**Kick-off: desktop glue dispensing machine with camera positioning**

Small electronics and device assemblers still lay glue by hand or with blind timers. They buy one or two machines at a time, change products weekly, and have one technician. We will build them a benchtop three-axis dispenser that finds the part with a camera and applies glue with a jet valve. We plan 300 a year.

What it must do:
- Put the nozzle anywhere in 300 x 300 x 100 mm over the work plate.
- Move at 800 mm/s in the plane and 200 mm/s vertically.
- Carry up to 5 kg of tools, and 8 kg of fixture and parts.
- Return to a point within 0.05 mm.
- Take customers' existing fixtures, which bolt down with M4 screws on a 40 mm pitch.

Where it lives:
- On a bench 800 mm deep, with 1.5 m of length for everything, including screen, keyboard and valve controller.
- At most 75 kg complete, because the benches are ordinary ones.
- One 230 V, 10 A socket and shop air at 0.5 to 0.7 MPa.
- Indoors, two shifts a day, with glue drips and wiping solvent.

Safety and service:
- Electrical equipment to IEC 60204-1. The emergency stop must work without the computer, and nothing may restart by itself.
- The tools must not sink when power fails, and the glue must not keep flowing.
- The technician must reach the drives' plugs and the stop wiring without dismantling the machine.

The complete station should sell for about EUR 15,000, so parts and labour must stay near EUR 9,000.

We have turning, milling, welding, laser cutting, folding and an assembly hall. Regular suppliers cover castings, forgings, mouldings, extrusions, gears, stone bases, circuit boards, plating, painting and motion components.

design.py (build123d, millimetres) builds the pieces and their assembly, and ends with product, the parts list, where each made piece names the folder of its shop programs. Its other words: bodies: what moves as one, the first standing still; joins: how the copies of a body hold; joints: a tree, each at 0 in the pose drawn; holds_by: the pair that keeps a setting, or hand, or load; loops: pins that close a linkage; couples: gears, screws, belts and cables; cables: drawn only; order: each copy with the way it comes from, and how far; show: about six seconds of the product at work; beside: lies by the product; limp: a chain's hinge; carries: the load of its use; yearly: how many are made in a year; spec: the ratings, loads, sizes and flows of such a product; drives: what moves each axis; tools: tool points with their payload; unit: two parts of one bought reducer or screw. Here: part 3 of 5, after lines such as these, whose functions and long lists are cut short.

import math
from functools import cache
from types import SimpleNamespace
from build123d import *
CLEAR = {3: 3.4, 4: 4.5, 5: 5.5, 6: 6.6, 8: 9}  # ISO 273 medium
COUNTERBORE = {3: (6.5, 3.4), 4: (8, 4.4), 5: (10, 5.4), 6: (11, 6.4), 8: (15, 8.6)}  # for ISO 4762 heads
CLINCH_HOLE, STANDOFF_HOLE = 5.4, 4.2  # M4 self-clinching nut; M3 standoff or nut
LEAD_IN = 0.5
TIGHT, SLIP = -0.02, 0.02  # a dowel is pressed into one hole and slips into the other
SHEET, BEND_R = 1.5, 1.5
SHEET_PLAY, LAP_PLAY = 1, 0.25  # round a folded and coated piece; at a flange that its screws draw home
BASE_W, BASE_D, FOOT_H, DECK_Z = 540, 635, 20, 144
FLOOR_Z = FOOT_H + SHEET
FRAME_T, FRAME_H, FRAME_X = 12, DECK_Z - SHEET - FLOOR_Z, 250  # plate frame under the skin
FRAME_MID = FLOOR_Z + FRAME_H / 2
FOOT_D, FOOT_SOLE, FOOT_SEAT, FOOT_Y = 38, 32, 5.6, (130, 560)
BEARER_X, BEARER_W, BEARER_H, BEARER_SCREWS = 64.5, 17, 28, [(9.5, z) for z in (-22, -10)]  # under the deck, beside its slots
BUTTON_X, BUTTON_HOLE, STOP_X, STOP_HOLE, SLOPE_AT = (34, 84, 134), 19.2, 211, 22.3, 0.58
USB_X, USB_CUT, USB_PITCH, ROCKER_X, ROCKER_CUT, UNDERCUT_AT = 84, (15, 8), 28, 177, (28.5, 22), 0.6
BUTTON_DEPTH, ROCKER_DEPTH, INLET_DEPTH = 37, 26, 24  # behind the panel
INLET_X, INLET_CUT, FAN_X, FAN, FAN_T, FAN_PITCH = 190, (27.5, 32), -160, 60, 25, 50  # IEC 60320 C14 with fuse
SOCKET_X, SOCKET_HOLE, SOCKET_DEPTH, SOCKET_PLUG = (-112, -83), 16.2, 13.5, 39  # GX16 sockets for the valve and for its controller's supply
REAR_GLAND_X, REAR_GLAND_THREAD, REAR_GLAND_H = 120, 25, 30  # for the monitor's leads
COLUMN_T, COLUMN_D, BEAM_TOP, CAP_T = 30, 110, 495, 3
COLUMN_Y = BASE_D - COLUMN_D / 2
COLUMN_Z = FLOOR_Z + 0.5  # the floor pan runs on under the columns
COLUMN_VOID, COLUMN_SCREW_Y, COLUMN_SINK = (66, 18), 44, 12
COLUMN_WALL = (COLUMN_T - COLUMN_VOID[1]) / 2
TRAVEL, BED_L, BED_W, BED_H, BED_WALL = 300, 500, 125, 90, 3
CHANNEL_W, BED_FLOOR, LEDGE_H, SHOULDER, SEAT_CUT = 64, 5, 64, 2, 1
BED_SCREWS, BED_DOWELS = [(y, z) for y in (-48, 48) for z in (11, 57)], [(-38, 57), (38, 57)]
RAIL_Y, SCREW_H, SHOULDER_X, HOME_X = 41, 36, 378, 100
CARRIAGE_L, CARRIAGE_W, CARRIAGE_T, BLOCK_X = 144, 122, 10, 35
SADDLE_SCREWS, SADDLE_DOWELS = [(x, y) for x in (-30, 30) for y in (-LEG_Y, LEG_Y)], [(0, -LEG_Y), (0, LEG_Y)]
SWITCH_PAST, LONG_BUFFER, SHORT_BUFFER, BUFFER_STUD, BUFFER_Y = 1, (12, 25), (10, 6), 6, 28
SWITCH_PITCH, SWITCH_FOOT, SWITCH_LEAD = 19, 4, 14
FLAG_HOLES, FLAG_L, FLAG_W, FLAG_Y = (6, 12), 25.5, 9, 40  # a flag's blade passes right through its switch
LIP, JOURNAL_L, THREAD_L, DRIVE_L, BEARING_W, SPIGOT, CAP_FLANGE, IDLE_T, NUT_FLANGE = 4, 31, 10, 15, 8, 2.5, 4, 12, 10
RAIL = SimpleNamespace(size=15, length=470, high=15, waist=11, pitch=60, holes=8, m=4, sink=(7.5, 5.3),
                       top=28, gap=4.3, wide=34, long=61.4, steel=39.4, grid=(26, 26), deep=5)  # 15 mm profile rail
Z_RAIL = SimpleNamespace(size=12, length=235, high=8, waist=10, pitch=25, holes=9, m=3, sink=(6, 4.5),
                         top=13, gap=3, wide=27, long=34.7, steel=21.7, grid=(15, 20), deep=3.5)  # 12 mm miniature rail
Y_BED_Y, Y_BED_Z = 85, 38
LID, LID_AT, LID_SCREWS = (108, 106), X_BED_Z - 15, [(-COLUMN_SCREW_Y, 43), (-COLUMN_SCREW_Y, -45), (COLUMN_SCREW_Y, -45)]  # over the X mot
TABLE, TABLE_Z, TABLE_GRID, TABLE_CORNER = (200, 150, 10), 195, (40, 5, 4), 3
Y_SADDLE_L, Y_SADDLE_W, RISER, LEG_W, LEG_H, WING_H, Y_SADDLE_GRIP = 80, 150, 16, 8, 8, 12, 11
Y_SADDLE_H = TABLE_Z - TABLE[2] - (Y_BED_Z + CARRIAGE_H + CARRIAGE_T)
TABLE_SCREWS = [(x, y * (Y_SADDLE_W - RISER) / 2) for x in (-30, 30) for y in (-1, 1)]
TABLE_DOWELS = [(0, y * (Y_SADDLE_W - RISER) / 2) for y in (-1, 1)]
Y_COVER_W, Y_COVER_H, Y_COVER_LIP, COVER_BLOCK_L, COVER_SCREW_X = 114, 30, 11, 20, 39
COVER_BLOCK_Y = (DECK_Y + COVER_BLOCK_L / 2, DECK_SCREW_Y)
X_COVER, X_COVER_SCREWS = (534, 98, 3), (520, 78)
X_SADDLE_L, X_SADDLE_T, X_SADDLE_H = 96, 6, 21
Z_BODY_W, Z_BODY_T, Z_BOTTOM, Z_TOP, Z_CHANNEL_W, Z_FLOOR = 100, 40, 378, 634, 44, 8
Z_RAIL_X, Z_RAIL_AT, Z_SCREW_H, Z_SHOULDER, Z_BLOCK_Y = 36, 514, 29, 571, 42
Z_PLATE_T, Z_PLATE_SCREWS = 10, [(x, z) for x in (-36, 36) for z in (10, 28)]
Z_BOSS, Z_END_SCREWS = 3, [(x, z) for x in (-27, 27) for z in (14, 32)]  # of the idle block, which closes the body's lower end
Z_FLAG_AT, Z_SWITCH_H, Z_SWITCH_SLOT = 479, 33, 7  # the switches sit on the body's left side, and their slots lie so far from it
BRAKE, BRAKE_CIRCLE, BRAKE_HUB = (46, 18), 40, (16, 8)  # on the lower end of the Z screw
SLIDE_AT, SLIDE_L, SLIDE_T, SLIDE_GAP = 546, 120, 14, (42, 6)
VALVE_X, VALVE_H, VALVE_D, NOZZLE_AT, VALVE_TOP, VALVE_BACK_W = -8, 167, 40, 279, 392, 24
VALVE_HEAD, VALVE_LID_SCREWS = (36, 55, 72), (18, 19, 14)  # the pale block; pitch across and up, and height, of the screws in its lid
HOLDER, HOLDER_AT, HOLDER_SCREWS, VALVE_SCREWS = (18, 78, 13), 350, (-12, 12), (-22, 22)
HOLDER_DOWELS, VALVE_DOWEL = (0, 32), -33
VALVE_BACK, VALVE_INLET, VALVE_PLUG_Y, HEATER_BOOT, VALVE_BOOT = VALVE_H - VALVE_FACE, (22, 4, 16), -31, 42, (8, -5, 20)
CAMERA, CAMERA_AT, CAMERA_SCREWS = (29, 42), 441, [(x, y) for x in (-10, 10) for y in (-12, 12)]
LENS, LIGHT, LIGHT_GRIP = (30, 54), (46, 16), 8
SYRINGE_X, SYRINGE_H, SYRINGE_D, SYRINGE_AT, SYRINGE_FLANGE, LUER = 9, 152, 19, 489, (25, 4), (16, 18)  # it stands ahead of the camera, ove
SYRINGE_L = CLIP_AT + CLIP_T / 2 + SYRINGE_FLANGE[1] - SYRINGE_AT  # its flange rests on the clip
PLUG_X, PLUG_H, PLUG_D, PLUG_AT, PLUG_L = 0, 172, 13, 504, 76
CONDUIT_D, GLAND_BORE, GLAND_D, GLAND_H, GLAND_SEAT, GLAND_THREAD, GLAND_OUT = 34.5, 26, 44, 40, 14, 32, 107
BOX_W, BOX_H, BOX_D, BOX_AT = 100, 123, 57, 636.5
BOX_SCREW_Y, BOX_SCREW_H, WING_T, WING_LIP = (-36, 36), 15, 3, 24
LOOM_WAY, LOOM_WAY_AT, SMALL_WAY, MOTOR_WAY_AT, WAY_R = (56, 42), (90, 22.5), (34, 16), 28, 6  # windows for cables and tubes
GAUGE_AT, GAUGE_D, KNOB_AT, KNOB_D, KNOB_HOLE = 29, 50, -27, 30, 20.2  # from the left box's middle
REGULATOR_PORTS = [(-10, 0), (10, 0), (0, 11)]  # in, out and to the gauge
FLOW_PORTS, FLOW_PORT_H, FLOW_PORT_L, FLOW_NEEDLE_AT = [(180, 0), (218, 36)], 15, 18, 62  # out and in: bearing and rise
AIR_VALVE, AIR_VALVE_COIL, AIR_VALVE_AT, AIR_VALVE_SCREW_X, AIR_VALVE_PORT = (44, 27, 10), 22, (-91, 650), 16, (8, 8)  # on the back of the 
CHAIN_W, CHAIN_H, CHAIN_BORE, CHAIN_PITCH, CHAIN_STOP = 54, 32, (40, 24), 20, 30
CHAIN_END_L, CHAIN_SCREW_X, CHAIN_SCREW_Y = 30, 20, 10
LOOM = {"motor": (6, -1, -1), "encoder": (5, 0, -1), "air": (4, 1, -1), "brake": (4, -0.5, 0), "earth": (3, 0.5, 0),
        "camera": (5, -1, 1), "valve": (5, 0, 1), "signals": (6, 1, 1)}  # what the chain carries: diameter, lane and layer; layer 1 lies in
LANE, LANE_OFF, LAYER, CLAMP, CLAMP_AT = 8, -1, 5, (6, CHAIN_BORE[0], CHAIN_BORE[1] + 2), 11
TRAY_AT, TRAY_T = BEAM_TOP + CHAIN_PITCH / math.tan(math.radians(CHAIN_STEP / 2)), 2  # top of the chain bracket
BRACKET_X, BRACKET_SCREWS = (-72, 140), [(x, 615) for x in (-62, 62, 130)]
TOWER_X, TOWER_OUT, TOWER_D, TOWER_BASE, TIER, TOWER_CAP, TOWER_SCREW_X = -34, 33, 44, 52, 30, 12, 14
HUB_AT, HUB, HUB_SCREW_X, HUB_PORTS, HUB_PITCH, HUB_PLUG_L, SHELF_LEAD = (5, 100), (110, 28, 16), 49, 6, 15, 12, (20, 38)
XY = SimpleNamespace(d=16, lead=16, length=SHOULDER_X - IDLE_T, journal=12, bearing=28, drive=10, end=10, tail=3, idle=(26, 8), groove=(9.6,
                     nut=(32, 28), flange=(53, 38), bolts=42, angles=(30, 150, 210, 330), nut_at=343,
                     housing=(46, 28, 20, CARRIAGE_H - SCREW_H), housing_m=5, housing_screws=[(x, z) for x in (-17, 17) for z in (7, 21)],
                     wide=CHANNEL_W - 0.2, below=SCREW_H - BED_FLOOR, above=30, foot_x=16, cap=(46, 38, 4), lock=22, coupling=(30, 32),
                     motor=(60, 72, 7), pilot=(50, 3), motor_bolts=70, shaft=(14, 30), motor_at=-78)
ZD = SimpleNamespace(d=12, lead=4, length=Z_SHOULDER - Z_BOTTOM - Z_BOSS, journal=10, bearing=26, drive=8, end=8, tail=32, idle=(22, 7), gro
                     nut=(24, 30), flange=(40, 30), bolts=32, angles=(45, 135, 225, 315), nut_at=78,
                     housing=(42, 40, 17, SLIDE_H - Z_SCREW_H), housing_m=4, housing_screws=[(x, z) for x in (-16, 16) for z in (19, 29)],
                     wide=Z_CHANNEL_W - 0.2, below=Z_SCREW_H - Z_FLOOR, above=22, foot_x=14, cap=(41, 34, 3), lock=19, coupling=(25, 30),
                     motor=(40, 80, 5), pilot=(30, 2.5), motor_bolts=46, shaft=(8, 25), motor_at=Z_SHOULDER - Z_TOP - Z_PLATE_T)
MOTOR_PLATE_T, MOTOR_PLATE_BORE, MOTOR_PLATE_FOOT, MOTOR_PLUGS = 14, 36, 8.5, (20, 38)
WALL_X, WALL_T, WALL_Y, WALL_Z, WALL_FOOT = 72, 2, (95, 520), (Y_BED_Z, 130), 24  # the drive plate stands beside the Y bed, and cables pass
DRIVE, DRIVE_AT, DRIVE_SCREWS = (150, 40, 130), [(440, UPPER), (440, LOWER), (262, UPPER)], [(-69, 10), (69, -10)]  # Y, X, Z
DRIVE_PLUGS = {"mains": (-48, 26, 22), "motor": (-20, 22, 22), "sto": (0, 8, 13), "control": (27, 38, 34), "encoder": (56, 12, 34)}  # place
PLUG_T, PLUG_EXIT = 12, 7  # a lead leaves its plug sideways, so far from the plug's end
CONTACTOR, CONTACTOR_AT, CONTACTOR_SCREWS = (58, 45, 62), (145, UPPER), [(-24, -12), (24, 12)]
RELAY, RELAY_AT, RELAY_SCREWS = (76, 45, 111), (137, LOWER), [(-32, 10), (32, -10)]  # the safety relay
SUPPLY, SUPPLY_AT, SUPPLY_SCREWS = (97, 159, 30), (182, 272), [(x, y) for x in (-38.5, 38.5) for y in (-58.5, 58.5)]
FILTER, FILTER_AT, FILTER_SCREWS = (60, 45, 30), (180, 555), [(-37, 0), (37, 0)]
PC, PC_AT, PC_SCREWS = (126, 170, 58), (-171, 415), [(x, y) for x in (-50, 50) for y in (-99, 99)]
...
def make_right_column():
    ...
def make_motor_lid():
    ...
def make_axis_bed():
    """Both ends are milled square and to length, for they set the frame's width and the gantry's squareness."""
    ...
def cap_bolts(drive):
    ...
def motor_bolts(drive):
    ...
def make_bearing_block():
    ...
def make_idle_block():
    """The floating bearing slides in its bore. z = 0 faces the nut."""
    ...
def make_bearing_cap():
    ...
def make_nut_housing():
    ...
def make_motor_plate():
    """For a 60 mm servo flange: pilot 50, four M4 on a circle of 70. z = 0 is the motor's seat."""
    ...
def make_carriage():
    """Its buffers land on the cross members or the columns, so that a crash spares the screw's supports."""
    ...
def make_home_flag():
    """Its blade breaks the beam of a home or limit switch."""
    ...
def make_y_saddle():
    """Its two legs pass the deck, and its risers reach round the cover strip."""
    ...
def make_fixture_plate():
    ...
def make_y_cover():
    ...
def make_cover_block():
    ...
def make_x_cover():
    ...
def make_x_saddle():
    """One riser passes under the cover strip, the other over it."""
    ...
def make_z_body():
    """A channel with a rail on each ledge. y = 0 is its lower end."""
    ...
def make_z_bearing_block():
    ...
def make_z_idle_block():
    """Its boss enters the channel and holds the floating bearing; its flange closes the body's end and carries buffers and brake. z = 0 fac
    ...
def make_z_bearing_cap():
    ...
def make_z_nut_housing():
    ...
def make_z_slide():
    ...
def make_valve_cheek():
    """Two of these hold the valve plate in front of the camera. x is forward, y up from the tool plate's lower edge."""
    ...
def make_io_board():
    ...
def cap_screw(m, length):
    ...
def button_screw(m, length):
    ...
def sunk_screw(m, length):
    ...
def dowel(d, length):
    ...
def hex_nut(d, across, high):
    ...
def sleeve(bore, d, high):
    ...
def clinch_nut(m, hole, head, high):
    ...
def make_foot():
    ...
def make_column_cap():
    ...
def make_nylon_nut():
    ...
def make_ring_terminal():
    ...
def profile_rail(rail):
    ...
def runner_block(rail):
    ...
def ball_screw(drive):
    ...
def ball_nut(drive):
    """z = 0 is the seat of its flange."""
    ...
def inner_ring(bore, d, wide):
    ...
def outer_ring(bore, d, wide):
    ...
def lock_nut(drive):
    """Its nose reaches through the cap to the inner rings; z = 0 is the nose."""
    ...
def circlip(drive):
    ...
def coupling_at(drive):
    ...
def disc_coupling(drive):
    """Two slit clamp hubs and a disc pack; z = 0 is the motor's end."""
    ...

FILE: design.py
def servo_case(drive):
    """z = 0 is the flange's face. Stator and encoder lie inside."""
    side, length, flange = drive.motor
    with BuildPart() as case:
        block(-side / 2, side / 2, -side / 2, side / 2, -length, 0)
        chamfer(case.edges().filter_by(Axis.Z), side / 20)
        corner = drive.motor_bolts / 2 * math.cos(math.pi / 4) - 4.5
        for x, y in grid(2, 2):
            block(x * corner, x * side, y * corner, y * side, -length, -flange, CUT)
        for z in (0.45, 0.72):  # seams of the end shield and the encoder cap
            with BuildSketch(Plane.XY.offset(-round(z * length))):
                Rectangle(side, side)
                Rectangle(side - 1.2, side - 1.2, mode=CUT)
            extrude(amount=-0.8, mode=CUT)
        chamfer(case.faces().sort_by(Axis.Z)[0].edges(), 2)
        stack(0, (drive.pilot[0] - 0.02, drive.pilot[1]))
        stack(-length + 15, (side / 2 + 0.1, length - 25 + 0.05), mode=CUT)
        stack(-10, (drive.shaft[0] + 0.06, 15), mode=CUT)
        drilled(on(UP, 0, motor_bolts(drive)), CLEAR[4], flange)
        if drive is XY:  # power and encoder plugs
            for x in (-11, 11):
                block(x - 8, x + 8, side / 2 - 1, side / 2 + 12, -MOTOR_PLUGS[1], -MOTOR_PLUGS[0])
        else:
            for z in (-14, -30):
                block(side / 2 - 1, side / 2 + 12, -7, 7, z - 6, z + 6)
    return case.part


def servo_rotor(drive):
    side, length, _ = drive.motor
    with BuildPart() as rotor:
        stack(-length + 15.05, (side / 2, length - 25.05), (drive.shaft[0], 10 + drive.shaft[1]))
        chamfer(rotor.edges().sort_by(Axis.Z)[-1], LEAD_IN)
    return rotor.part


def make_z_brake():
    """Springs close it, and 24 V opens it. z = 0 is its seat."""
    with BuildPart() as brake:
        stack(0, BRAKE)
        chamfer(brake.edges().sort_by(Axis.Z)[-1], LEAD_IN)
        stack(0, (12.1, 3.95), (30.1, 2.1), (12.1, BRAKE[1]), mode=CUT)
        drilled(on(UP, BRAKE[1], BRAKE_BOLTS), CLEAR[3], BRAKE[1])
    return brake.part


def make_z_brake_hub():
    """Carries the friction disc; its slit collar clamps the screw's tail."""
    d, length = BRAKE_HUB
    with BuildPart() as hub:
        stack(1, (12, 3), (30, 2), (12, BRAKE[1] - 5.5), (d, length - 0.5))
        stack(0, (ZD.end, BRAKE[1] + length), mode=CUT)
        block(-0.5, 0.5, 0, d, BRAKE[1] - 2, BRAKE[1] + length, CUT)
        drilled(on(RIGHT, d / 2, [(d / 2 - 2, BRAKE[1] + length / 2)]), 3.6, d / 2 - 2)  # the clamp screw's socket
    return hub.part


def buffer(size):
    with BuildPart() as stop:
        stack(-BUFFER_STUD, (4, BUFFER_STUD), size)
        fillet(stop.edges().sort_by(Axis.Z)[-1], 1.5)
    return stop.part


def make_home_switch():
    """Its slot is open at both ends."""
    with BuildPart() as fork:
        block(-17, 17, -3.5, 3.5, 0, SWITCH_FOOT)
        for side in (-1, 1):
            block(side * 2, side * 6, -3.5, 3.5, SWITCH_FOOT, 11)
        drilled(on(UP, SWITCH_FOOT, SWITCH_SCREWS), CLEAR[3], SWITCH_FOOT)
    return fork.part


def make_z_switch():
    """Its fork lies flat, and its slot runs along its screws."""
    with BuildPart() as fork:
        block(-13, 13, -4, 4, 0, SWITCH_FOOT)
        block(-3.5, 3.5, -4, 7, 0, Z_SWITCH_SLOT + 5.5)
        for side in (-1, 1):
            block(-3.5, 3.5, 7, 16, Z_SWITCH_SLOT + side * 2.5, Z_SWITCH_SLOT + side * 5.5)
        drilled(on(UP, SWITCH_FOOT, SWITCH_SCREWS), CLEAR[3], SWITCH_FOOT)
    return fork.part


# ================================================================ bought: controls; z = 0 is the panel's front
def make_push_button():
    with BuildPart() as button:
        stack(-BUTTON_DEPTH, (12, 6), (17, BUTTON_DEPTH - 22), (19, 16))
        Cone(11, 9.5, 2, align=ON)
        stack(1, (15, 1), mode=CUT)
        stack(1, (14.4, 1.3))
    return button.part


def make_stop_guard():
    with BuildPart() as guard:
        stack(0, (60, 26))
        stack(0, (STOP_HOLE, 2), (51, 24), mode=CUT)
        block(-30, 30, -10, 10, 15, 26, CUT)  # finger room on both sides and in front
        block(-10, 10, -30, 0, 15, 26, CUT)
        fillet(guard.faces().filter_by(Plane.XY).group_by(Axis.Z)[-1].edges(), 1.2)
    return guard.part


def make_stop_body():
    with BuildPart() as body:
        stack(-16, (22, 18), (29, 10))
    return body.part


def make_stop_head():
    with BuildPart() as head:
        stack(12, (20, 7), (30, 13))
        fillet(head.edges().sort_by(Axis.Z)[-1], 5)
    return head.part


def make_stop_contacts():
    with BuildPart() as contacts:
        block(-15, 15, -15, 15, -20, -10)
        for side in (-1, 1):
            block(side * 0.3, side * 10, -17, 17, -45, -20)
        stack(-16, (22, 6), mode=CUT)
    return contacts.part


def snap_body(cut, rim, depth):
    """A housing that snaps into a cut-out in the sheet."""
    block(-rim[0] / 2, rim[0] / 2, -rim[1] / 2, rim[1] / 2, 0, rim[2])
    with BuildSketch() as section:
        RectangleRounded(cut[0] - 0.2, cut[1] - 0.2, 1.2)
    extrude(section.sketch, amount=-depth)
    with BuildSketch(Plane.XZ) as barbs:
        Polygon((cut[0] / 2 - 0.5, -SHEET), (cut[0] / 2 - 0.5, -8), (cut[0] / 2 + 0.5, -SHEET), align=None)
        mirror(about=Plane.YZ)
    extrude(barbs.sketch, amount=4, both=True)
    for side in (-1, 1):  # room for the barbs' arms to bend
        block(side * (cut[0] / 2 - 2.4), side * (cut[0] / 2 - 1.2), -cut[1] / 2, cut[1] / 2, -12, 0, CUT)


def make_rocker_housing():
    with BuildPart() as housing:
        snap_body(ROCKER_CUT, (31, 25, 2.2), ROCKER_DEPTH)
        block(-11, 11, -9, 9, -2, 2.2, CUT)
    return housing.part


def make_rocker():
    with BuildPart() as rocker:
        with BuildSketch(Plane.XZ):
            Polygon((-10.9, -2), (10.9, -2), (10.9, 2.6), (0, 3.6), (-10.9, 7), align=None)
        extrude(amount=8.9, both=True)
    return rocker.part


def make_usb_socket():
    with BuildPart() as socket:
        with BuildSketch(Plane.XY.offset(-SHEET)):
            SlotOverall(USB_PITCH + 10, 12)
        extrude(amount=-8)
        block(-10, 10, -6, 6, -26, -SHEET)
        block(-6.3, 6.3, -2.6, 2.6, -10, 0, CUT)  # USB type A
        block(-5.5, 5.5, 0.3, 2.1, -10, -SHEET - 0.3)
        drilled(on(UP, -SHEET, [(-USB_PITCH / 2, 0), (USB_PITCH / 2, 0)]), 3, 8)
    return socket.part


def make_mains_inlet():
    with BuildPart() as inlet:
        snap_body(INLET_CUT, (31, 36, 3), INLET_DEPTH)
        block(-10.5, 10.5, -3, 13, -14, 3, CUT)
        block(-9, 9, -13, -6, 2, 3, CUT)  # fuse drawer
        for x, y in ((-7, 3), (7, 3), (0, 7)):
            block(x - 1, x + 1, y - 2, y + 2, -14, -2)
    return inlet.part


def make_round_socket():
    with BuildPart() as socket:
        stack(-SOCKET_DEPTH, (10, 4.5), (16, 5), (19, 2.5), (16, 11.5))
        stack(1 - SHEET, (13.2, 11), mode=CUT)
    return socket.part


def make_round_plug():
    """z = 0 is its front end. Its ring and its body as one."""
    with BuildPart() as plug:
        stack(3.5, (19, 11), (17, SOCKET_PLUG - 14.5))
        stack(3.5, (16, 7), mode=CUT)
        stack(0, (12.9, 11))
    return plug.part


def make_rear_gland():
    with BuildPart() as gland:
        stack(-9, (REAR_GLAND_THREAD, 9), (26, 12))
        hexagon(0, 30, 7)
        hexagon(12, 30, 11)
        stack(23, (28, REAR_GLAND_H - 23))
        stack(-9, (19, 21), (MONITOR_LEAD, REAR_GLAND_H), mode=CUT)
    return gland.part


def grommet(size, sheet, skin=0):
    hole, bore, flange, thick = size
    with BuildPart() as ring_:
        stack(-sheet - thick, (flange, thick), (hole, sheet), (flange, thick))
        stack(-sheet - thick, (bore, sheet + 2 * thick - skin), mode=CUT)
    return ring_.part


def edge_trim(way, sheet, radius=WAY_R, lip=2):
    """A rubber channel round a window in the sheet."""
    with BuildPart() as trim:
        with BuildSketch(Plane.XY.offset(1), Plane.XY.offset(-sheet)):
            RectangleRounded(way[0] + 2 * lip, way[1] + 2 * lip, radius + lip)
        extrude(amount=-1)
        with BuildSketch():
            RectangleRounded(*way, radius)
        extrude(amount=-sheet)
        window([Pos(0, 0, 1)], way[0] - 2, way[1] - 2, radius - 1, sheet + 2)
    return trim.part


def make_fan():
    with BuildPart() as fan:
        block(-FAN / 2, FAN / 2, -FAN / 2, FAN / 2, -FAN_T, 0)
        fillet(fan.edges().filter_by(Axis.Z), 4)
        stack(-FAN_T, (FAN - 3, FAN_T), mode=CUT)
        stack(-FAN_T, (26, FAN_T - 2))
        with PolarLocations(FAN / 2 - 10, 7):  # blades and struts as one
            with Locations((0, 0, -13)):
                Box(19, 1.2, 18, rotation=(35, 0, 0))
        drilled(on(UP, 0, grid(FAN_PITCH, FAN_PITCH)), 4.3, FAN_T)
    return fan.part


# ================================================================ bought: electrics in the base
def fixing_feet(spots, room):
    """A foot with its hole, and a way down to it for the driver."""
    with Locations(*spots):
        Box(room, room, GEAR_FOOT, align=ON)
    with Locations(*[(x, y, GEAR_FOOT) for x, y in spots]):
        Box(room, room, DRIVE[2], align=ON, mode=CUT)
    drilled(on(UP, GEAR_FOOT, spots), CLEAR[4], GEAR_FOOT)


def make_servo_drive():
    """z = 0 is its back. Its plugs are drawn in their sockets."""
    length, width, depth = DRIVE
    with BuildPart() as drive:
        Box(length, width, depth, align=ON)
        with Locations(*[(0, width / 2, z) for z in range(10, depth - 40, 9)]):  # heat sink
            Box(length - 30, 20, 5, mode=CUT)
        for x, long, proud in DRIVE_PLUGS.values():
            block(x - long / 2, x + long / 2, -PLUG_T / 2, PLUG_T / 2, depth, depth + proud)
        fixing_feet(DRIVE_SCREWS, 12)
    return drive.part


def make_supply():
    width, length, high = SUPPLY
    with BuildPart() as supply:
        Box(width, length, high, align=ON)
        block(-width / 2, width / 2, -length / 2, 17 - length / 2, 10, high, CUT)
        block(-36, 36, 2 - length / 2, 17 - length / 2, 10, high)  # terminal strip
        with Locations((0, 10, high)):
            with GridLocations(0, 12, 1, 10):
                Box(width - 20, 4, 4, mode=CUT)
        drilled(on(DOWN, 0, SUPPLY_SCREWS), 3, 3)  # a screw may enter by 2 at most
    return supply.part


def make_mains_filter():
    with BuildPart() as can:
        Box(*FILTER, align=ON)
        fillet(can.edges().filter_by(Axis.Z), 4)
        fixing_feet(FILTER_SCREWS, 14)
    return can.part


def make_contactor():
    width, length, high = CONTACTOR
    with BuildPart() as contactor:
        Box(width, length, high, align=ON)
        block(-12, 12, -length / 2, length / 2, high, high + 12)
        fixing_feet(CONTACTOR_SCREWS, 10)
    return contactor.part


def make_safety_relay():
    with BuildPart() as relay:
        Box(*RELAY, align=ON)
        fixing_feet(RELAY_SCREWS, 10)
    return relay.part

def make_computer():
    width, length, high = PC
    with BuildPart() as case:
        Box(width, length, high, align=ON)
        with Locations((0, 0, high)):
            with GridLocations(8, 0, 14, 1):
                Box(4.5, length, 20, mode=CUT)
        block(CARD_X - CARD_PLUG[0] / 2, CARD_X + CARD_PLUG[0] / 2, -length / 2 - CARD_PLUG[1], 0, 3, 17)  # the motion card's plug
        block(-43, 43, -length / 2 - PC_PLUG_OUT, length / 2 + PC_PLUG_OUT, 22, 40)  # power, USB, network and video plugs
        Box(width, 2 * PC_SCREWS[-1][1] + 12, GEAR_FOOT, align=ON)
        fixing_feet(PC_SCREWS, 12)
    return case.part


# ================================================================ bought: on the head
def chain_cheeks(*pins):
    """Each pin is (x, inner): the inner pair of cheeks carries the pins, the outer pair their holes."""
    wall = (CHAIN_W - CHAIN_BORE[0]) / 4

    def pair(x, inner, sunk=0):
        return Locations(*[frame((x, side * (CHAIN_W / 2 - (0.5 + inner) * wall - sunk), 0), RIGHT, BACK) for side in (-1, 1)])

    for x, inner in pins:
        with pair(x, inner):
            Cylinder(CHAIN_H / 2 - 0.1, wall)
    for x, inner in pins:
        with pair(x, not inner):
            Cylinder(CHAIN_H / 2 + 0.2, wall + 0.2, mode=CUT)
        with pair(x, False, 0.5 * inner):
            Cylinder(3, wall) if inner else Cylinder(3.05, wall, mode=CUT)


def chain_body(x0, x1):
    block(x0, x1, -CHAIN_W / 2, CHAIN_W / 2, -CHAIN_H / 2, CHAIN_H / 2)
    Box(4 * CHAIN_END_L, *CHAIN_BORE, mode=CUT)


def make_chain_link():
    """Its stops lie inside the cheeks."""
    with BuildPart() as link:
        chain_body(6, CHAIN_PITCH - 6)
        chain_cheeks((0, True), (CHAIN_PITCH, False))
    return link.part


def chain_end(moving):
    """Its pin is at the origin. Its floor is screwed down; beside the screws a groove takes the cable clamp."""
    with BuildPart() as end:
        chain_body(-CHAIN_END_L, -6)
        block(-CHAIN_END_L, 4.8 - CHAIN_SCREW_X, -CHAIN_BORE[0] / 2, CHAIN_BORE[0] / 2, 0, CHAIN_H, CUT)
        with Locations((-CLAMP_AT, 0)):
            Box(*CLAMP, mode=CUT)
        chain_cheeks((0, moving))
        countersunk(on(UP, -CHAIN_BORE[1] / 2, shifted(CHAIN_SCREWS, (-CHAIN_SCREW_X, 0))), 4, 4)
    return end.part


def make_cable_clamp():
    """A rubber block in each end of the chain, which grips the cables. The slits to its holes are closed."""
    with BuildPart() as clamp:
        Box(*CLAMP)
        for d, lane, layer in LOOM.values():
            drilled(on(RIGHT, CLAMP[0] / 2, [(LANE_OFF + LANE * lane, LAYER * layer)]), d, CLAMP[0])
    return clamp.part


def make_gland():
    with BuildPart() as gland:
        stack(-12, (GLAND_THREAD, 12))
        hexagon(0, GLAND_D - 4, 9)
        stack(9, (GLAND_D - 2, GLAND_H - 13), (GLAND_D, 4))
        block(-6, 6, -GLAND_D / 2 - 1.5, 0, 18, 32)  # release catch
        block(-4, 4, -GLAND_D, 1 - GLAND_D / 2, 21, 29, CUT)
        with Locations((0, 0, 9)):  # ribs for the fingers
            with PolarLocations(GLAND_D / 2 - 1, 6):
                Box(2, 3, GLAND_H - 13, align=ON)
        stack(-12, (GLAND_BORE, 12 + GLAND_SEAT), (CONDUIT_D + 0.1, GLAND_H), mode=CUT)
    return gland.part


def make_gauge():
    with BuildPart() as case:
        stack(-32, (10, 8), (GAUGE_D - 8, 24), (GAUGE_D, 8))
        fillet(case.edges().sort_by(Axis.Z)[-1], 2.5)
        stack(1, (GAUGE_D - 8, 6.5), (GAUGE_D - 10, 0.5), mode=CUT)
        stack(1, (2, 4))  # the pointer's arbor
    return case.part


def make_gauge_dial():
    with BuildPart() as dial:
        stack(1, (GAUGE_D - 8, 2))
        stack(1, (3, 2), mode=CUT)
        with Locations((0, 0, 3)):
            with PolarLocations(17, 11, -45, 270, endpoint=True):
                Box(5, 0.8, 1, mode=CUT)
    return dial.part


def make_gauge_needle():
    with BuildPart() as needle:
        stack(3, (5, 2))
        with Locations(Rot(0, 0, 160) * Pos(5, 0, 4.5)):
            Box(22, 1.2, 1)
        stack(3, (2, 2), mode=CUT)
    return needle.part


def make_gauge_glass():
    with BuildPart() as glass:
        stack(6, (GAUGE_D - 8, 1.5))
    return glass.part


def make_regulator():
    with BuildPart() as body:
        block(-16, 16, -16, 16, -32, -SHEET)
        stack(-SHEET, (20, 7.5), (8, 4))
        with Locations(*[(x, y, -32) for x, y in REGULATOR_PORTS]):
            Cylinder(4.5, 6, align=UNDER)
    return body.part


def make_regulator_knob():
    with BuildPart() as knob:
        stack(7, (KNOB_D, 18))
        chamfer(knob.edges().sort_by(Axis.Z)[-1], 1.5)
        with PolarLocations(KNOB_D / 2 + 0.4, 20):
            Cylinder(1.1, 25, align=ON, mode=CUT)
        stack(7, (8, 3), mode=CUT)
        stack(24.4, (20, 1), mode=CUT)
    return knob.part


def make_bulkhead():
    with BuildPart() as union:
        hexagon(0, 15, 7)
        stack(-16, (12, 16), (13, 11))
        stack(-16, (4.1, 20), (8, 2), (6.5, 5), mode=CUT)
    return union.part


def make_collar():
    """The release ring of a push-in fitting."""
    with BuildPart() as collar:
        stack(4, (8, 2), (6.5, 6), (12, 3))
        stack(4, (4.1, 11), mode=CUT)
    return collar.part


def make_flow_valve():
    with BuildPart() as valve:
        stack(-10, (12, 10), (22, 8), (28, 14))
        with PolarLocations(14.8, 10):
            with Locations((0, 0, 8)):
                Cylinder(2.2, 14, align=ON, mode=CUT)
        with Locations(*FLOW_SEATS):
            Cylinder(4.5, FLOW_PORT_L, align=ON)
        with Locations(NEEDLE_SEAT):
            Cylinder(2.5, 6, align=ON, mode=CUT)
    return valve.part


def make_flow_needle():
    with BuildPart() as needle:
        stack(0, (5, 14), (9, 3), (4, 2), (7, 4))
    return needle.part


def make_tower_base():
    with BuildPart() as base:
        stack(0, (TOWER_D, TOWER_BASE))
        drilled(on(DOWN, 0, [(-TOWER_SCREW_X, 0), (TOWER_SCREW_X, 0)]), 4, 10)
    return base.part


def make_tower_lens():
    with BuildPart() as lens:
        stack(0, (TOWER_D - 1, 1), (TOWER_D, TIER - 1))
        stack(0, (TOWER_D - 5, TIER), mode=CUT)
    return lens.part


def make_tower_cap():
    with BuildPart() as cap:
        stack(0, (TOWER_D + 1, TOWER_CAP))
        fillet(cap.edges().sort_by(Axis.Z)[-1], 3)
    return cap.part


def make_signal_hub():
    with BuildPart() as hub:
        Box(*HUB, align=ON)
        fillet(hub.edges().filter_by(Axis.Z), 3)
        with Locations(*on(FRONT, -HUB[1] / 2, HUB_SOCKETS)):  # M8 plugs
            Cylinder(5, HUB_PLUG_L, align=ON)
        drilled(on(DOWN, 0, [(-HUB_SCREW_X, 0), (HUB_SCREW_X, 0)]), 4, 10)
    return hub.part


def make_air_valve():
    """z = 0 is its back. Its coil stands on one end."""
    length, width, thick = AIR_VALVE
    with BuildPart() as valve:
        Box(length, width, thick, align=ON)
        block(length / 2, length / 2 + AIR_VALVE_COIL, -8, 8, 0, thick)
        with Locations(*AIR_VALVE_MOUTHS):
            Cylinder(AIR_VALVE_PORT[0] / 2, AIR_VALVE_PORT[1], align=ON)
        drilled(on(UP, thick, AIR_VALVE_SCREWS), CLEAR[3], thick)
    return valve.part


# ================================================================ bought: tools; z is up and -y the front
def make_jet_valve():
    """z = 0 is the nozzle's tip. The piezo stack and its lever lie in the flat housing behind the heated barrel."""
    top = VALVE_TOP - NOZZLE_AT
    with BuildPart() as valve:
        with BuildSketch(Plane.XY.offset(5)):  # fluid block
            Rectangle(VALVE_D, VALVE_D)
            chamfer(vertices(), 7)
        extrude(amount=16)
        stack(21, (VALVE_D - 8, 5), (VALVE_D, top - 26))
        block(-VALVE_BACK_W / 2, VALVE_BACK_W / 2, 0, VALVE_BACK, 26, top)
        with Locations((VALVE_INLET[0] - 4, *VALVE_INLET[1:])):  # luer inlet
            Cylinder(3.5, 8, rotation=(0, 90, 0))
        block(-7.5, 7.5, -VALVE_D / 2, 1 - VALVE_D / 2, 9, 17, CUT)
        drilled(VALVE_TAPS, 4, 12)
        bored(on(RIGHT, VALVE_BACK_W / 2, [(VALVE_BACK - HOLDER[2] / 2, HOLDER_AT - NOZZLE_AT + VALVE_DOWEL)]), 4 + SLIP, 5)
    return valve.part


def make_nozzle():
    with BuildPart() as nozzle:
        Cone(0.8, 3, 2, align=ON)
        hexagon(2, 10, 3)
        stack(0, (0.4, 5), mode=CUT)
    return nozzle.part


def make_valve_latch():
    with BuildPart() as latch:
        block(-7.5, 7.5, -VALVE_D / 2 - 1, 1 - VALVE_D / 2, 9, 17)
    return latch.part


def make_valve_head():
    width, high, depth = VALVE_HEAD
    z = VALVE_TOP - NOZZLE_AT
    with BuildPart() as head:
        block(-width / 2, width / 2, VALVE_FRONT, VALVE_FRONT + depth, z, z + high)
        chamfer(head.edges().filter_by(Axis.Z), 0.8)
        block(-width / 2, width / 2, VALVE_FRONT, VALVE_FRONT + 0.5, z + 29, z + 29.6, CUT)  # the lid's seam
        drilled(VALVE_LID_SEATS, 4.5, 3)
    return head.part


def make_valve_lid_screw():
    """Only its sunk head is drawn."""
    with BuildPart() as screw:
        stack(-3, (4.5, 2.5))
        hexagon(-2, 2, 2, CUT)
    return screw.part


def make_heater_plug():
    z = VALVE_TOP - NOZZLE_AT
    with BuildPart() as plug:
        with Locations((0, VALVE_PLUG_Y, z)):
            Cylinder(8.5, 6, align=UNDER)
            Cylinder(7, 24, align=UNDER)
        block(-8, 8, VALVE_PLUG_Y - 8, VALVE_PLUG_Y + 8, z - 38, z - 22)
        drilled(on(FRONT, VALVE_PLUG_Y - 8, [(0, z - 30)]), 10, 2)
    return plug.part


@cache
def boot(length):
    with BuildPart() as relief:
        stack(0, (8, length))
    return relief.part


def make_line_plug():
    with BuildPart() as plug:
        stack(0, (PLUG_D, 38), (PLUG_D - 2, 24), (PLUG_D - 3, 2), (PLUG_D - 2, PLUG_L - 64))
    return plug.part


def make_syringe():
    with BuildPart() as barrel:
        stack(-8, (7, 8), (SYRINGE_D, SYRINGE_L - SYRINGE_FLANGE[1]), SYRINGE_FLANGE, (8, 8))  # luer lock below, air adapter above
        stack(-8, (2.5, 10), (SYRINGE_D - 3, SYRINGE_L - 6), (2.5, 12), mode=CUT)
    return barrel.part


def make_luer_adapter():
    with BuildPart() as adapter:
        stack(-LUER[1], LUER)
        chamfer(adapter.edges().sort_by(Axis.Z)[0], 1.5)
        stack(-LUER[1], (2.5, LUER[1] - 8), (7, 8), mode=CUT)
    return adapter.part


def make_syringe_piston():
    with BuildPart() as piston:
        stack(2, (SYRINGE_D - 3, 14))
    return piston.part


def make_camera():
    side, length = CAMERA
    with BuildPart() as camera:
        Box(side, side, length)
        stack(-length / 2, (25.4, 5), mode=CUT)  # C-mount, 1 inch x 32
        stack(length / 2, (12, 6))
        drilled(on(BACK, side / 2, CAMERA_SCREWS), 3, 5)
    return camera.part


def make_lens():
    d, length = LENS
    with BuildPart() as lens:
        stack(-length, (d, 24), (d - 2, 4), (d, 12), (d - 2, length - 40), (25.4, 4))
        stack(-length, (d - 8, 2), mode=CUT)
    return lens.part


def make_ring_light():
    """Its slit collar clamps the lens, whose front is at z = 0."""
    d, high = LIGHT
    with BuildPart() as light:
        stack(LIGHT_GRIP - high, LIGHT)
        stack(LIGHT_GRIP - high, (LENS[0] - 6, high - LIGHT_GRIP), (LENS[0], LIGHT_GRIP), mode=CUT)
        block(-d / 2, 0, -0.5, 0.5, 0, LIGHT_GRIP, CUT)
        block(-d / 2, 0, -d / 2, 0, 0, 0.8, CUT)
        drilled(on(FRONT, -d / 2, [(-19, LIGHT_GRIP / 2 + 0.5)]), 5.5, d / 2 - 6)  # head of its clamp screw
    return light.part


# ================================================================ bought: monitor arm and desk gear
def pivot_pin(x, z, aim):
    """A pin with a head, which runs in the next link, and the peg that ends its swing."""
    with Locations((x, 0, z)):
        Cylinder(6, 14, align=ON)
    with Locations((x, 0, z + 10)):
        Cylinder(8, 4, align=ON)
    with Locations(Pos(x, 0, z) * Rot(0, 0, aim) * Pos(11.5, 0)):
        Cylinder(2, 4, align=ON)


def pivot_socket(low, high):
    stack(0, (12.04, 10), (16.1, 4.1), mode=CUT)
    with BuildSketch() as slot:
        SlotArc(Edge.make_circle(11.5, start_angle=-high, end_angle=-low), 4.04)
    extrude(slot.sketch, amount=4.5, mode=CUT)


def make_arm_bracket():
    """z = 0 is the first link's seat, over the pin."""
    back = FRAME_X + COLUMN_T - ARM_ROOT[0]
    middle = COLUMN_Y - ARM_ROOT[1]
    with BuildPart() as bracket:
        with Locations((back + ARM_PLATE[0] / 2, middle, sum(ARM_SCREW_Z) / 2 - ARM_Z)):
            Box(ARM_PLATE[0], COLUMN_D - 4, ARM_PLATE[1])
        stack(-28, (ARM_BOSS, 28))
        block(back, 0, -ARM_BOSS / 2, ARM_BOSS / 2, -28, 0)
        pivot_pin(0, 0, ARM_ANGLES[0])
        drilled(on(RIGHT, back + ARM_PLATE[0], shifted(ARM_SCREWS, (-ARM_ROOT[1], -ARM_Z))), CLEAR[6], ARM_PLATE[0])
    return bracket.part


def arm_link(k):
    with BuildPart() as link:
        block(0, ARM_L, -ARM_W / 2, ARM_W / 2, 1, ARM_T - 1)
        chamfer(link.edges().filter_by(Axis.X), 3)
        with Locations((0, 0), (ARM_L, 0)):
            Cylinder(ARM_BOSS / 2, ARM_T, align=ON)
        pivot_socket(*ARM_RANGES[k])
        pivot_pin(ARM_L, ARM_T, (*ARM_ANGLES, 0)[k + 1] - ARM_ANGLES[k])
    return link.part


def make_arm_head():
    z = ARM_Z + 2 * ARM_T
    with BuildPart() as head:
        stack(0, (ARM_BOSS, 36))
        block(-ARM_BOSS / 2, ARM_BOSS / 2, -POST_OFF, 0, 0, 36)
        pivot_socket(*ARM_RANGES[2])
        drilled(on(FRONT, -POST_OFF, shifted(POST_SCREWS, (0, -z))), 6, 13)
    return head.part


def make_cable_tie():
    """Round the inner link and the lead that lies on it; z runs along the link. Its head is left out."""
    with BuildPart() as tie:
        with BuildSketch() as loop:
            with BuildSketch(mode=Mode.PRIVATE) as held:
                with Locations((0, ARM_T / 2)):
                    Rectangle(ARM_W, ARM_T - 2)
                chamfer(held.vertices(), 3)
                with Locations((0, TIED_AT)):
                    Circle(MONITOR_LEAD / 2)
            inside = make_hull(held.edges())
            offset(amount=TIE[1])
            add(inside, mode=CUT)
        extrude(loop.sketch, amount=TIE[0] / 2, both=True)
    return tie.part


def make_p_clip():
    """z = 0 is the seat of its screw; the lead runs along y. Band and rubber lining as one."""
    with BuildPart() as clip:
        block(-6, P_CLIP_SCREW, -6, 6, 0, 1.6)
        with Locations(Pos(P_CLIP_SCREW, 0, P_CLIP_H) * Rot(90, 0, 0)):
            Cylinder(P_CLIP_H, 12)
            Cylinder(MONITOR_LEAD / 2, 12, mode=CUT)
        drilled(on(UP, 1.6, [(0, 0)]), 5.3, 1.6)
    return clip.part


def make_monitor():
    """z = 0 is the VESA 75 face; the screen looks along +z."""
    width, high, thick = MONITOR
    face = MONITOR_BACK[2] + thick
    with BuildPart() as case:
        with BuildSketch():
            RectangleRounded(*MONITOR_BACK[:2], 20)
        extrude(amount=MONITOR_BACK[2])
        with BuildSketch(Plane.XY.offset(face)):
            RectangleRounded(width, high, 5)
        extrude(amount=-thick)
        chamfer(case.faces().sort_by(Axis.Z)[-1].edges(), 1)
        with BuildSketch(Plane.XY.offset(MONITOR_BACK[2])):
            with Locations((0, -high / 2)):
                SlotOverall(MONITOR_CHIN[0], 2 * MONITOR_CHIN[1])
        extrude(amount=thick / 2)
        window([Pos(0, SCREEN_UP, face)], *SCREEN, 0, 4)
        window([Pos(0, SCREEN_UP, face - 2)], SCREEN[0] + 9, SCREEN[1] + 9, 0, 2)  # the panel lies behind the bezel, with room round its edge
        window([Pos(144, 4 - high / 2, face)], 104, 3, 0, 2)  # key strip
        drilled(on(UP, face, [(104 + 20 * k, 12 - high / 2) for k in range(5)]), 5, 0.6)
        drilled(on(DOWN, 0, grid(VESA, VESA)), 4, 10)
    return case.part


def make_screen():
    with BuildPart() as screen:
        with Locations((0, SCREEN_UP, MONITOR_BACK[2] + MONITOR[2] - 4)):
            Box(SCREEN[0] + 6, SCREEN[1] + 6, 1.5, align=ON)
    return screen.part


def make_keyboard():
    width, depth, high = KEYBOARD
    rows = [[1.5, 1, 1, 6.5, 1, 1, 1, 1, 1, 2, 1, 1], [2.5, *[1] * 10, 1.5, *[1] * 5], [2, *[1] * 11, 2, *[1] * 4], [1.5, *[1] * 12, 1.5, *[1] * 4], [*[1] * 13, 2, *[1] * 4], [1] * 19]
    top = Plane.XY.offset(high).rotated((KEYBOARD_SLOPE, 0, 0))
    with BuildPart() as keyboard:
        with BuildSketch(Plane.XY.offset(3)):
            RectangleRounded(width, depth, 9)
        extrude(amount=2 * high)
        split(bisect_by=top, keep=Keep.BOTTOM)
        fillet(keyboard.faces().sort_by(Axis.Z)[-1].edges(), 3)
        with Locations(*grid(width - 40, depth - 24)):
            Cylinder(6, 3, align=ON)
        with BuildSketch(top):
            for k, row in enumerate(rows):
                for i, size in enumerate(row):
                    with Locations(((sum(row[:i]) + size / 2 - sum(row) / 2) * KEY, (k - 2.2) * KEY)):
                        Rectangle(size * KEY - 3, KEY - 3)
        extrude(amount=5)
    return keyboard.part


def make_mouse():
    width, length, high = MOUSE
    with BuildPart() as mouse:
        for share, size, y in ((0, 0.9, 0), (0.25, 1, 0), (0.6, 0.9, -2), (0.88, 0.6, -6), (1, 0.2, -9)):
            with BuildSketch(Plane.XY.offset(share * high)):
                with Locations((0, y)):
                    Ellipse(size * width / 2, size * length / 2)
        loft()
        with Locations((0, 26, 0.62 * high)):
            Cylinder(9, 6, rotation=(0, 90, 0))
    return mouse.part


def make_controller():
    """y = 0 is its front."""
    width, depth, high = CONTROLLER
    with BuildPart() as case:
        block(3 - width / 2, width / 2 - 3, 10, depth, 6, high + 1)
        with BuildSketch(Plane.XZ):
            with Locations((0, high / 2 + 4)):
                RectangleRounded(width, high, 4)
        extrude(amount=-10)
        with Locations(*grid(width - 34, depth - 50, 0, depth / 2 + 5)):
            Cylinder(8, 6, align=ON)
        window([frame((0, 0, high / 2 + 4), RIGHT, FRONT)], *FASCIA, 0, 2)
        window([frame((x, 0, high - 2), RIGHT, FRONT) for x in (-46, 46)], 12, 5, 2.4, 1)
    return case.part


def make_fascia():
    with BuildPart() as fascia:
        Box(*FASCIA, 1.5, align=ON)
        window([Pos(*DISPLAY[2:], 1.5)], *DISPLAY[:2], 0, 1)
    return fascia.part


def make_display():
    with BuildPart() as display:
        with Locations((*DISPLAY[2:], 0.5)):
            Box(*DISPLAY[:2], 0.6, align=ON)
    return display.part


@cache
def key_cap(length):
    with BuildPart() as key:
        with BuildSketch():
            SlotOverall(length, 11) if length > 11 else Circle(5.5)
        extrude(amount=1.5)
    return key.part


# ================================================================ assembly
def placed(piece, seats, *frames):
    """A copy of the piece on each seat, in each of the frames."""
    return [at * seat * piece for at in frames or [Location()] for seat in seats]


def raised(seats, z):
    return [seat * Pos(0, 0, z) for seat in seats]


def behind(seats, t=SHEET):
    """The same seats on the far side of a sheet, facing away from it."""
    return [seat * Pos(0, 0, -t) * Rot(180, 0, 0) for seat in seats]


def sunk(m, level):
    return level - COUNTERBORE[m][1]


if __name__ == "__main__":
    side_plate, cross_member, nose_cheek, valve_cheek, column_cap = make_side_plate(), make_cross_member(), make_nose_cheek(), make_valve_cheek(), make_column_cap()
    m4_nut, long_buffer, tower_lens, cap_seat = clinch_nut(4, CLINCH_HOLE, 7.9, 2), buffer(LONG_BUFFER), make_tower_lens(), -2 * BEARING_W - SPIGOT
    here = [Location()]
    sides = [(-1, LEFT), (1, RIGHT)]
    skirt = [seat for side, out in sides for seat in on(out, side * BASE_W / 2, SKIRT_SCREWS)]
    box_walls = [seat for (side, out), box in zip(sides, BOXES) for seat in (box * s for s in on(out, side * BOX_W / 2, [(y, BOX_SCREW_H) for y in BOX_SCREW_Y]))]
    bracket_seats = on(DOWN, -WING_T - TRAY_T, BRACKET_SCREWS)
    tray_seats = [POST * KEY_DESK * Pos(*p) for p in KEY_TRAY_SCREWS]
    fascia = CONTROLLER_SEAT * frame((0, 2, CONTROLLER[2] / 2 + 4), RIGHT, FRONT)
    assembly = Compound(children=[
        # base
        *[frame((side * (FRAME_X - FRAME_T), 0, FRAME_MID), BACK, out) * side_plate for side, out in sides],  # Side plate
        frame((0, Y_BED_Y, Y_BED_Z), RIGHT, FRONT) * cross_member,  # Cross member-1
        frame((0, Y_BED_Y + BED_L, Y_BED_Z), LEFT, BACK) * cross_member,  # Cross member-2
        *placed(cap_screw(6, 20), [seat for side, out in sides for seat in on(out, side * sunk(6, FRAME_X), FRAME_SCREWS)]),  # Frame screw
        *placed(make_deck_bearer(), BEARERS),  # Deck bearer
        *placed(button_screw(4, 10), [seat for out in (FRONT, BACK) for seat in on(out, out[1] * (SHEET + LAP_PLAY - BED_L / 2), BEARER_SCREWS)], *BEARERS),  # Bearer screw
        Location() * make_floor_pan(),  # Floor pan-1
        *placed(button_screw(4, 10), on(DOWN, FOOT_H, FLOOR_SCREWS)),  # Floor screw
        *placed(make_foot(), on(UP, 0, FEET)),  # Foot
        *placed(cap_screw(6, 16), on(DOWN, FOOT_H - FOOT_SEAT, FEET)),  # Foot screw
        Location() * make_deck(),  # Deck-1
        *placed(button_screw(4, 8), skirt + on(UP, DECK_Z, DECK_SCREWS)),  # Deck screw
        *placed(m4_nut, behind(skirt, 2 * SHEET + LAP_PLAY)),  # Floor nut
        *placed(m4_nut, behind(on(UP, DECK_Z, COVER_SCREWS[:2]))),  # Deck nut
        *placed(make_side_hatch(), HATCHES),  # Side hatch
        *placed(button_screw(4, 8), raised(HATCH_SCREWS, SHEET)),  # Hatch screw
        *placed(m4_nut, behind(HATCH_SCREWS)),  # Hatch nut
        *placed(m4_nut, behind(on(UP, DECK_Z - SHEET, DECK_SCREWS + COVER_SCREWS[2:]))),  # Rear nut
        Location() * make_front_panel(),  # Front panel-1
        *[frame((x, 0, 0), BACK, RIGHT) * nose_cheek for x in (-BASE_W / 2, BASE_W / 2 - SHEET)],  # Nose cheek
        *placed(button_screw(4, 10), on(DOWN, FOOT_H, NOSE_SCREWS)),  # Nose screw
        STOP_COVER_SEAT * make_stop_cover(),  # Stop cover-1
        *placed(button_screw(4, 8), raised(STOP_COVER_SCREWS, SHEET)),  # Stop cover screw
        *placed(m4_nut, behind(STOP_COVER_SCREWS)),  # Nose nut
        Location() * make_rear_panel(),  # Rear panel-1
        *placed(button_screw(4, 10), on(BACK, REAR_Y, REAR_SCREWS)),  # Rear screw
        # controls and sockets
        *placed(make_push_button(), BUTTONS),  # Push button
        *placed(hex_nut(19, 22, 3), behind(BUTTONS)),  # Button nut
        STOP * make_stop_guard(),  # Stop guard-1
        STOP * make_stop_body(),  # Stop body-1
        STOP * make_stop_head(),  # Stop head-1
        *placed(sleeve(22, 29, 6), behind([STOP])),  # Stop nut
        STOP * make_stop_contacts(),  # Stop contacts-1
        ROCKER * make_rocker_housing(),  # Mains switch-1
        ROCKER * make_rocker(),  # Rocker-1
        USB * make_usb_socket(),  # USB socket-1
        *placed(button_screw(3, 8), USB_SCREWS),  # USB screw
        INLET * make_mains_inlet(),  # Mains inlet-1
        SOCKETS[0] * make_round_socket(),  # Valve socket-1
        SOCKETS[1] * make_round_socket(),  # Trigger socket-1
        *placed(hex_nut(16, 18, 2), SOCKETS),  # Socket nut
        SOCKETS[0] * Pos(0, 0, 1 - SHEET) * make_round_plug(),  # Valve plug-1
        SOCKETS[1] * Pos(0, 0, 1 - SHEET) * make_round_plug(),  # Trigger plug-1
        REAR_GLAND * make_rear_gland(),  # Cable gland-1
        *placed(hex_nut(REAR_GLAND_THREAD, 32, 6), behind([REAR_GLAND])),  # Cable gland nut
        FAN_SEAT * Pos(0, 0, -SHEET) * make_fan(),  # Fan-1
        *placed(button_screw(4, 35), FAN_SCREWS),  # Fan screw
        *placed(make_nylon_nut(), behind(FAN_SCREWS, SHEET + FAN_T)),  # Fan nut
        # electrics
        Location() * make_drive_plate(),  # Drive plate-1
        *placed(make_servo_drive(), on(UP, 0, DRIVE_AT), WALL),  # Servo drive
        WALL * Pos(*CONTACTOR_AT) * make_contactor(),  # Contactor-1
        WALL * Pos(*RELAY_AT) * make_safety_relay(),  # Safety relay-1
        *placed(button_screw(4, 6), on(UP, GEAR_FOOT, WALL_GEAR), WALL),  # Drive screw
        *placed(m4_nut, on(DOWN, -WALL_T, WALL_GEAR), WALL),  # Drive nut
        Pos(*SUPPLY_AT, FLOOR_Z) * make_supply_plate(),  # Supply plate-1
        Pos(*SUPPLY_AT, FLOOR_Z + GEAR_FOOT) * make_supply(),  # Power supply-1
        Pos(*FILTER_AT, FLOOR_Z) * make_mains_filter(),  # Mains filter-1
        Pos(*PC_AT, FLOOR_Z) * make_computer(),  # Computer-1
        *placed(button_screw(4, 6), on(UP, FLOOR_Z + GEAR_FOOT, FLOOR_GEAR)),  # Gear screw
        *placed(m4_nut, on(DOWN, FOOT_H, FLOOR_GEAR)),  # Gear nut
        *placed(button_screw(3, 4), on(DOWN, FLOOR_Z, shifted(SUPPLY_SCREWS, SUPPLY_AT))),  # Supply screw
        *placed(sleeve(3, STANDOFF_HOLE, BOARD_LIFT), on(UP, FOOT_H, shifted(BOARD_SCREWS, BOARD_AT))),  # Standoff
        Pos(*BOARD_AT, FOOT_H + BOARD_LIFT) * make_io_board(),  # IO board-1
        *placed(button_screw(3, 8), on(UP, FOOT_H + BOARD_LIFT + BOARD[2], shifted(BOARD_SCREWS, BOARD_AT))),  # Board screw
        *placed(button_screw(4, 8), behind(EARTHS) + raised([HEAD_EARTH], 1.3)),  # Earth screw
        *placed(make_ring_terminal(), [*EARTHS, HEAD_EARTH]),  # Earth lug
        *placed(sleeve(4.3, 8, 0.5), raised([*EARTHS, HEAD_EARTH], 0.8)),  # Toothed washer
        *placed(hex_nut(4, 7, 3.2), raised(EARTHS, 1.3)),  # Earth nut
        # columns
        frame((-FRAME_X, COLUMN_Y, COLUMN_Z), UP, LEFT) * make_left_column(),  # Left column-1
        frame((FRAME_X, COLUMN_Y, COLUMN_Z), UP, RIGHT) * make_right_column(),  # Right column-1
        *[Pos(side * (FRAME_X + COLUMN_T / 2), COLUMN_Y, BEAM_TOP - CAP_T) * column_cap for side, _ in sides],  # Column cap
        *placed(cap_screw(8, 30), [seat for side, out in sides for seat in on(out, side * (FRAME_X + COLUMN_T - COLUMN_SINK), COLUMN_SCREWS)]),  # Column screw
        *placed(dowel(5, 16), [seat for side, out in sides for seat in on(out, side * (FRAME_X - 10), COLUMN_DOWELS)]),  # Column dowel
        LID_SEAT * make_motor_lid(),  # Motor lid-1
        *placed(button_screw(4, 8), on(UP, SHEET, LID_SCREWS), LID_SEAT),  # Lid screw
        # linear units, Y first and then X
        *placed(make_axis_bed(), here, *UNITS),  # Axis bed
        *placed(cap_screw(6, 20), on(LEFT, -sunk(6, FRAME_T), BED_SCREWS) + on(RIGHT, BED_L + sunk(6, FRAME_T), BED_SCREWS), Y_UNIT),  # Bed screw
        *placed(cap_screw(6, 20), on(LEFT, -COLUMN_WALL, BED_SCREWS) + on(RIGHT, BED_L + COLUMN_WALL, BED_SCREWS), X_UNIT),  # Bed screw
        *placed(dowel(5, 12), on(LEFT, 7, BED_DOWELS) + on(RIGHT, BED_L - 7, BED_DOWELS), Y_UNIT),  # Bed dowel
        *placed(dowel(5, 12), on(LEFT, 7, BED_DOWELS) + on(RIGHT, BED_L - 7, BED_DOWELS[:1]), X_UNIT),  # Bed dowel

        *placed(profile_rail(RAIL), on(UP, LEDGE_H, [(BED_L / 2, -RAIL_Y), (BED_L / 2, RAIL_Y)]), *UNITS),  # Rail
        *placed(cap_screw(4, 20), on(UP, LEDGE_H + RAIL.high - RAIL.sink[1], RAIL_SCREWS), *UNITS),  # Rail screw
        *placed(runner_block(RAIL), [Pos(x, y, -RAIL.top) * Rot(0, 0, 180 * (x < 0)) for x, y in BLOCKS], *CARRIAGES),  # Runner block
        *placed(make_carriage(), here, *CARRIAGES),  # Carriage
        *placed(cap_screw(4, 10), on(UP, sunk(4, CARRIAGE_T), BLOCK_SCREWS), *CARRIAGES),  # Block screw
        *placed(cap_screw(5, 16), on(UP, sunk(5, CARRIAGE_T), HOUSING_SCREWS), *CARRIAGES),  # Housing screw
        *placed(dowel(4, 12), on(UP, 3, SADDLE_DOWELS), *CARRIAGES),  # Saddle dowel
        *placed(ball_screw(XY), here, *XY_SCREWS),  # Ball screw
        *placed(ball_nut(XY), [Pos(0, 0, XY.nut_at)], *XY_SCREWS),  # Ball nut
        *placed(make_nut_housing(), [Pos(0, 0, XY.nut_at)], *XY_SCREWS),  # Nut housing
        *placed(button_screw(4, 20), on(UP, XY.nut_at + NUT_FLANGE, ring(XY.bolts, XY.angles)), *XY_SCREWS),  # Nut screw
        *placed(make_bearing_block(), here, *XY_SCREWS),  # Bearing block
        *placed(inner_ring(XY.journal, XY.bearing, BEARING_W), [Pos(0, 0, -k * BEARING_W) for k in (1, 2)], *XY_SCREWS),  # Thrust inner ring
        *placed(outer_ring(XY.journal, XY.bearing, BEARING_W), [Pos(0, 0, -k * BEARING_W) for k in (1, 2)], *XY_SCREWS),  # Thrust outer ring
        *placed(make_bearing_cap(), [Pos(0, 0, cap_seat)], *XY_SCREWS),  # Bearing cap
        *placed(cap_screw(4, 12), on(DOWN, cap_seat - CAP_FLANGE, cap_bolts(XY)), *XY_SCREWS),  # Cap screw
        *placed(lock_nut(XY), [Pos(0, 0, -2 * BEARING_W)], *XY_SCREWS),  # Lock nut
        *placed(make_idle_block(), [Pos(0, 0, XY.length)], *XY_SCREWS),  # Idle block
        *placed(inner_ring(XY.end, *XY.idle), [Pos(0, 0, XY.length)], *XY_SCREWS),  # Idle inner ring
        *placed(outer_ring(XY.end, *XY.idle), [Pos(0, 0, XY.length)], *XY_SCREWS),  # Idle outer ring
        *placed(circlip(XY), [Pos(0, 0, XY.length + XY.idle[1])], *XY_SCREWS),  # Circlip
        *placed(disc_coupling(XY), [Pos(0, 0, coupling_at(XY))], *XY_SCREWS),  # Coupling
        *placed(make_motor_plate(), [Pos(0, 0, XY.motor_at)], *XY_SCREWS),  # Motor plate
        *placed(sunk_screw(5, 12), on(DOWN, 0, FOOT_SCREWS), *UNITS),  # Support screw
        *placed(servo_case(XY), [Pos(0, 0, XY.motor_at)], *XY_SCREWS),  # Servo motor
        *placed(servo_rotor(XY), [Pos(0, 0, XY.motor_at)], *XY_SCREWS),  # Servo rotor
        *placed(cap_screw(4, 16), on(DOWN, XY.motor_at - XY.motor[2], motor_bolts(XY)), *XY_SCREWS),  # Motor screw
        *placed(long_buffer, CARRIAGE_BUFFERS, *CARRIAGES),  # Long buffer
        *placed(long_buffer, on(DOWN, ZD.length + Z_BOSS, Z_LONG_BUFFERS), Z_SCREW),  # Long buffer
        *placed(buffer(SHORT_BUFFER), on(UP, ZD.motor_at + Z_PLATE_T, Z_SHORT_BUFFERS), Z_SCREW),  # Short buffer
        *placed(make_home_switch(), SWITCHES),  # Home switch
        *placed(make_z_switch(), Z_SWITCHES),  # Z switch
        *placed(cap_screw(3, 10), on(UP, SWITCH_FOOT, SWITCH_SCREWS), *SWITCHES, *Z_SWITCHES),  # Switch screw
        *placed(make_home_flag(), FLAGS),  # Home flag
        *placed(button_screw(3, 6), on(UP, 1, [(x, 0) for x in FLAG_HOLES]), *FLAGS),  # Flag screw
        # table and cover strips
        Y_SADDLE * make_y_saddle(),  # Y saddle-1
        *placed(cap_screw(5, 20), on(UP, Y_SADDLE_GRIP, SADDLE_SCREWS), Y_SADDLE),  # Y saddle screw
        Y_SADDLE * Pos(0, 0, Y_SADDLE_H) * make_fixture_plate(),  # Fixture plate-1
        *placed(cap_screw(5, 16), on(UP, Y_SADDLE_H + sunk(5, TABLE[2]), TABLE_SCREWS), Y_SADDLE),  # Table screw
        *placed(dowel(4, 10), on(UP, Y_SADDLE_H - 6, TABLE_DOWELS), Y_SADDLE),  # Table dowel
        *placed(make_cover_block(), on(UP, DECK_Z, [(0, y) for y in COVER_BLOCK_Y])),  # Cover block
        Pos(0, 0, DECK_Z + Y_COVER_H) * make_y_cover(),  # Y cover-1
        *placed(button_screw(4, 35), on(UP, DECK_Z + Y_COVER_H, COVER_SCREWS)),  # Y cover screw
        X_SADDLE * make_x_saddle(),  # X saddle-1
        *placed(sunk_screw(5, 16), on(UP, X_SADDLE_T, SADDLE_SCREWS), X_SADDLE),  # X saddle screw
        frame((0, BASE_D - COLUMN_D, BEAM_TOP - X_COVER[1] / 2), RIGHT, FRONT) * make_x_cover(),  # X cover-1
        *placed(button_screw(4, 10), on(FRONT, BASE_D - COLUMN_D - X_COVER[2], grid(*X_COVER_SCREWS, 0, BEAM_TOP - X_COVER[1] / 2))),  # X cover screw
        # Z unit
        HEAD * Pos(0, Z_BOTTOM) * make_z_body(),  # Z body-1
        *placed(cap_screw(5, 20), on(UP, Z_BODY_GRIP, Z_FRONT_SCREWS) + on(DOWN, -Z_BODY_GRIP, Z_BACK_SCREWS), HEAD),  # Z body screw
        *placed(dowel(4, 10), on(UP, -6, Z_BODY_DOWELS), HEAD),  # Z body dowel
        *placed(profile_rail(Z_RAIL), [Pos(x, Z_RAIL_AT, Z_BODY_T) * Rot(0, 0, 90) for x in (-Z_RAIL_X, Z_RAIL_X)], HEAD),  # Z rail
        *placed(cap_screw(3, 10), on(UP, Z_BODY_T + Z_RAIL.high - Z_RAIL.sink[1], Z_RAIL_SCREWS), HEAD),  # Z rail screw
        *placed(runner_block(Z_RAIL), [Pos(*p, -Z_RAIL.top) * Rot(0, 0, 90) for p in Z_BLOCKS], SLIDE),  # Z runner block
        SLIDE * make_z_slide(),  # Z slide-1
        *placed(cap_screw(3, 12), on(UP, SLIDE_T - Z_BLOCK_SINK, Z_BLOCK_SCREWS), SLIDE),  # Z block screw
        *placed(cap_screw(4, 12), on(UP, sunk(4, SLIDE_T - SLIDE_GAP[1]), Z_HOUSING_SCREWS), SLIDE),  # Z housing screw
        Z_SCREW * ball_screw(ZD),  # Z ball screw-1
        Z_SCREW * Pos(0, 0, ZD.nut_at) * ball_nut(ZD),  # Z ball nut-1
        Z_SCREW * Pos(0, 0, ZD.nut_at) * make_z_nut_housing(),  # Z nut housing-1
        *placed(button_screw(4, 20), on(UP, ZD.nut_at + NUT_FLANGE, ring(ZD.bolts, ZD.angles)), Z_SCREW),  # Nut screw
        Z_SCREW * make_z_bearing_block(),  # Z bearing block-1
        *placed(inner_ring(ZD.journal, ZD.bearing, BEARING_W), [Pos(0, 0, -k * BEARING_W) for k in (1, 2)], Z_SCREW),  # Z thrust inner ring
        *placed(outer_ring(ZD.journal, ZD.bearing, BEARING_W), [Pos(0, 0, -k * BEARING_W) for k in (1, 2)], Z_SCREW),  # Z thrust outer ring
        Z_SCREW * Pos(0, 0, cap_seat) * make_z_bearing_cap(),  # Z bearing cap-1
        *placed(cap_screw(3, 12), on(DOWN, cap_seat - CAP_FLANGE, cap_bolts(ZD)), Z_SCREW),  # Z cap screw
        Z_SCREW * Pos(0, 0, -2 * BEARING_W) * lock_nut(ZD),  # Z lock nut-1
        Z_SCREW * Pos(0, 0, ZD.length) * make_z_idle_block(),  # Z idle block-1
        Z_SCREW * Pos(0, 0, ZD.length) * inner_ring(ZD.end, *ZD.idle),  # Z idle inner ring-1
        Z_SCREW * Pos(0, 0, ZD.length) * outer_ring(ZD.end, *ZD.idle),  # Z idle outer ring-1
        Z_SCREW * Pos(0, 0, ZD.length + ZD.idle[1]) * circlip(ZD),  # Z circlip-1
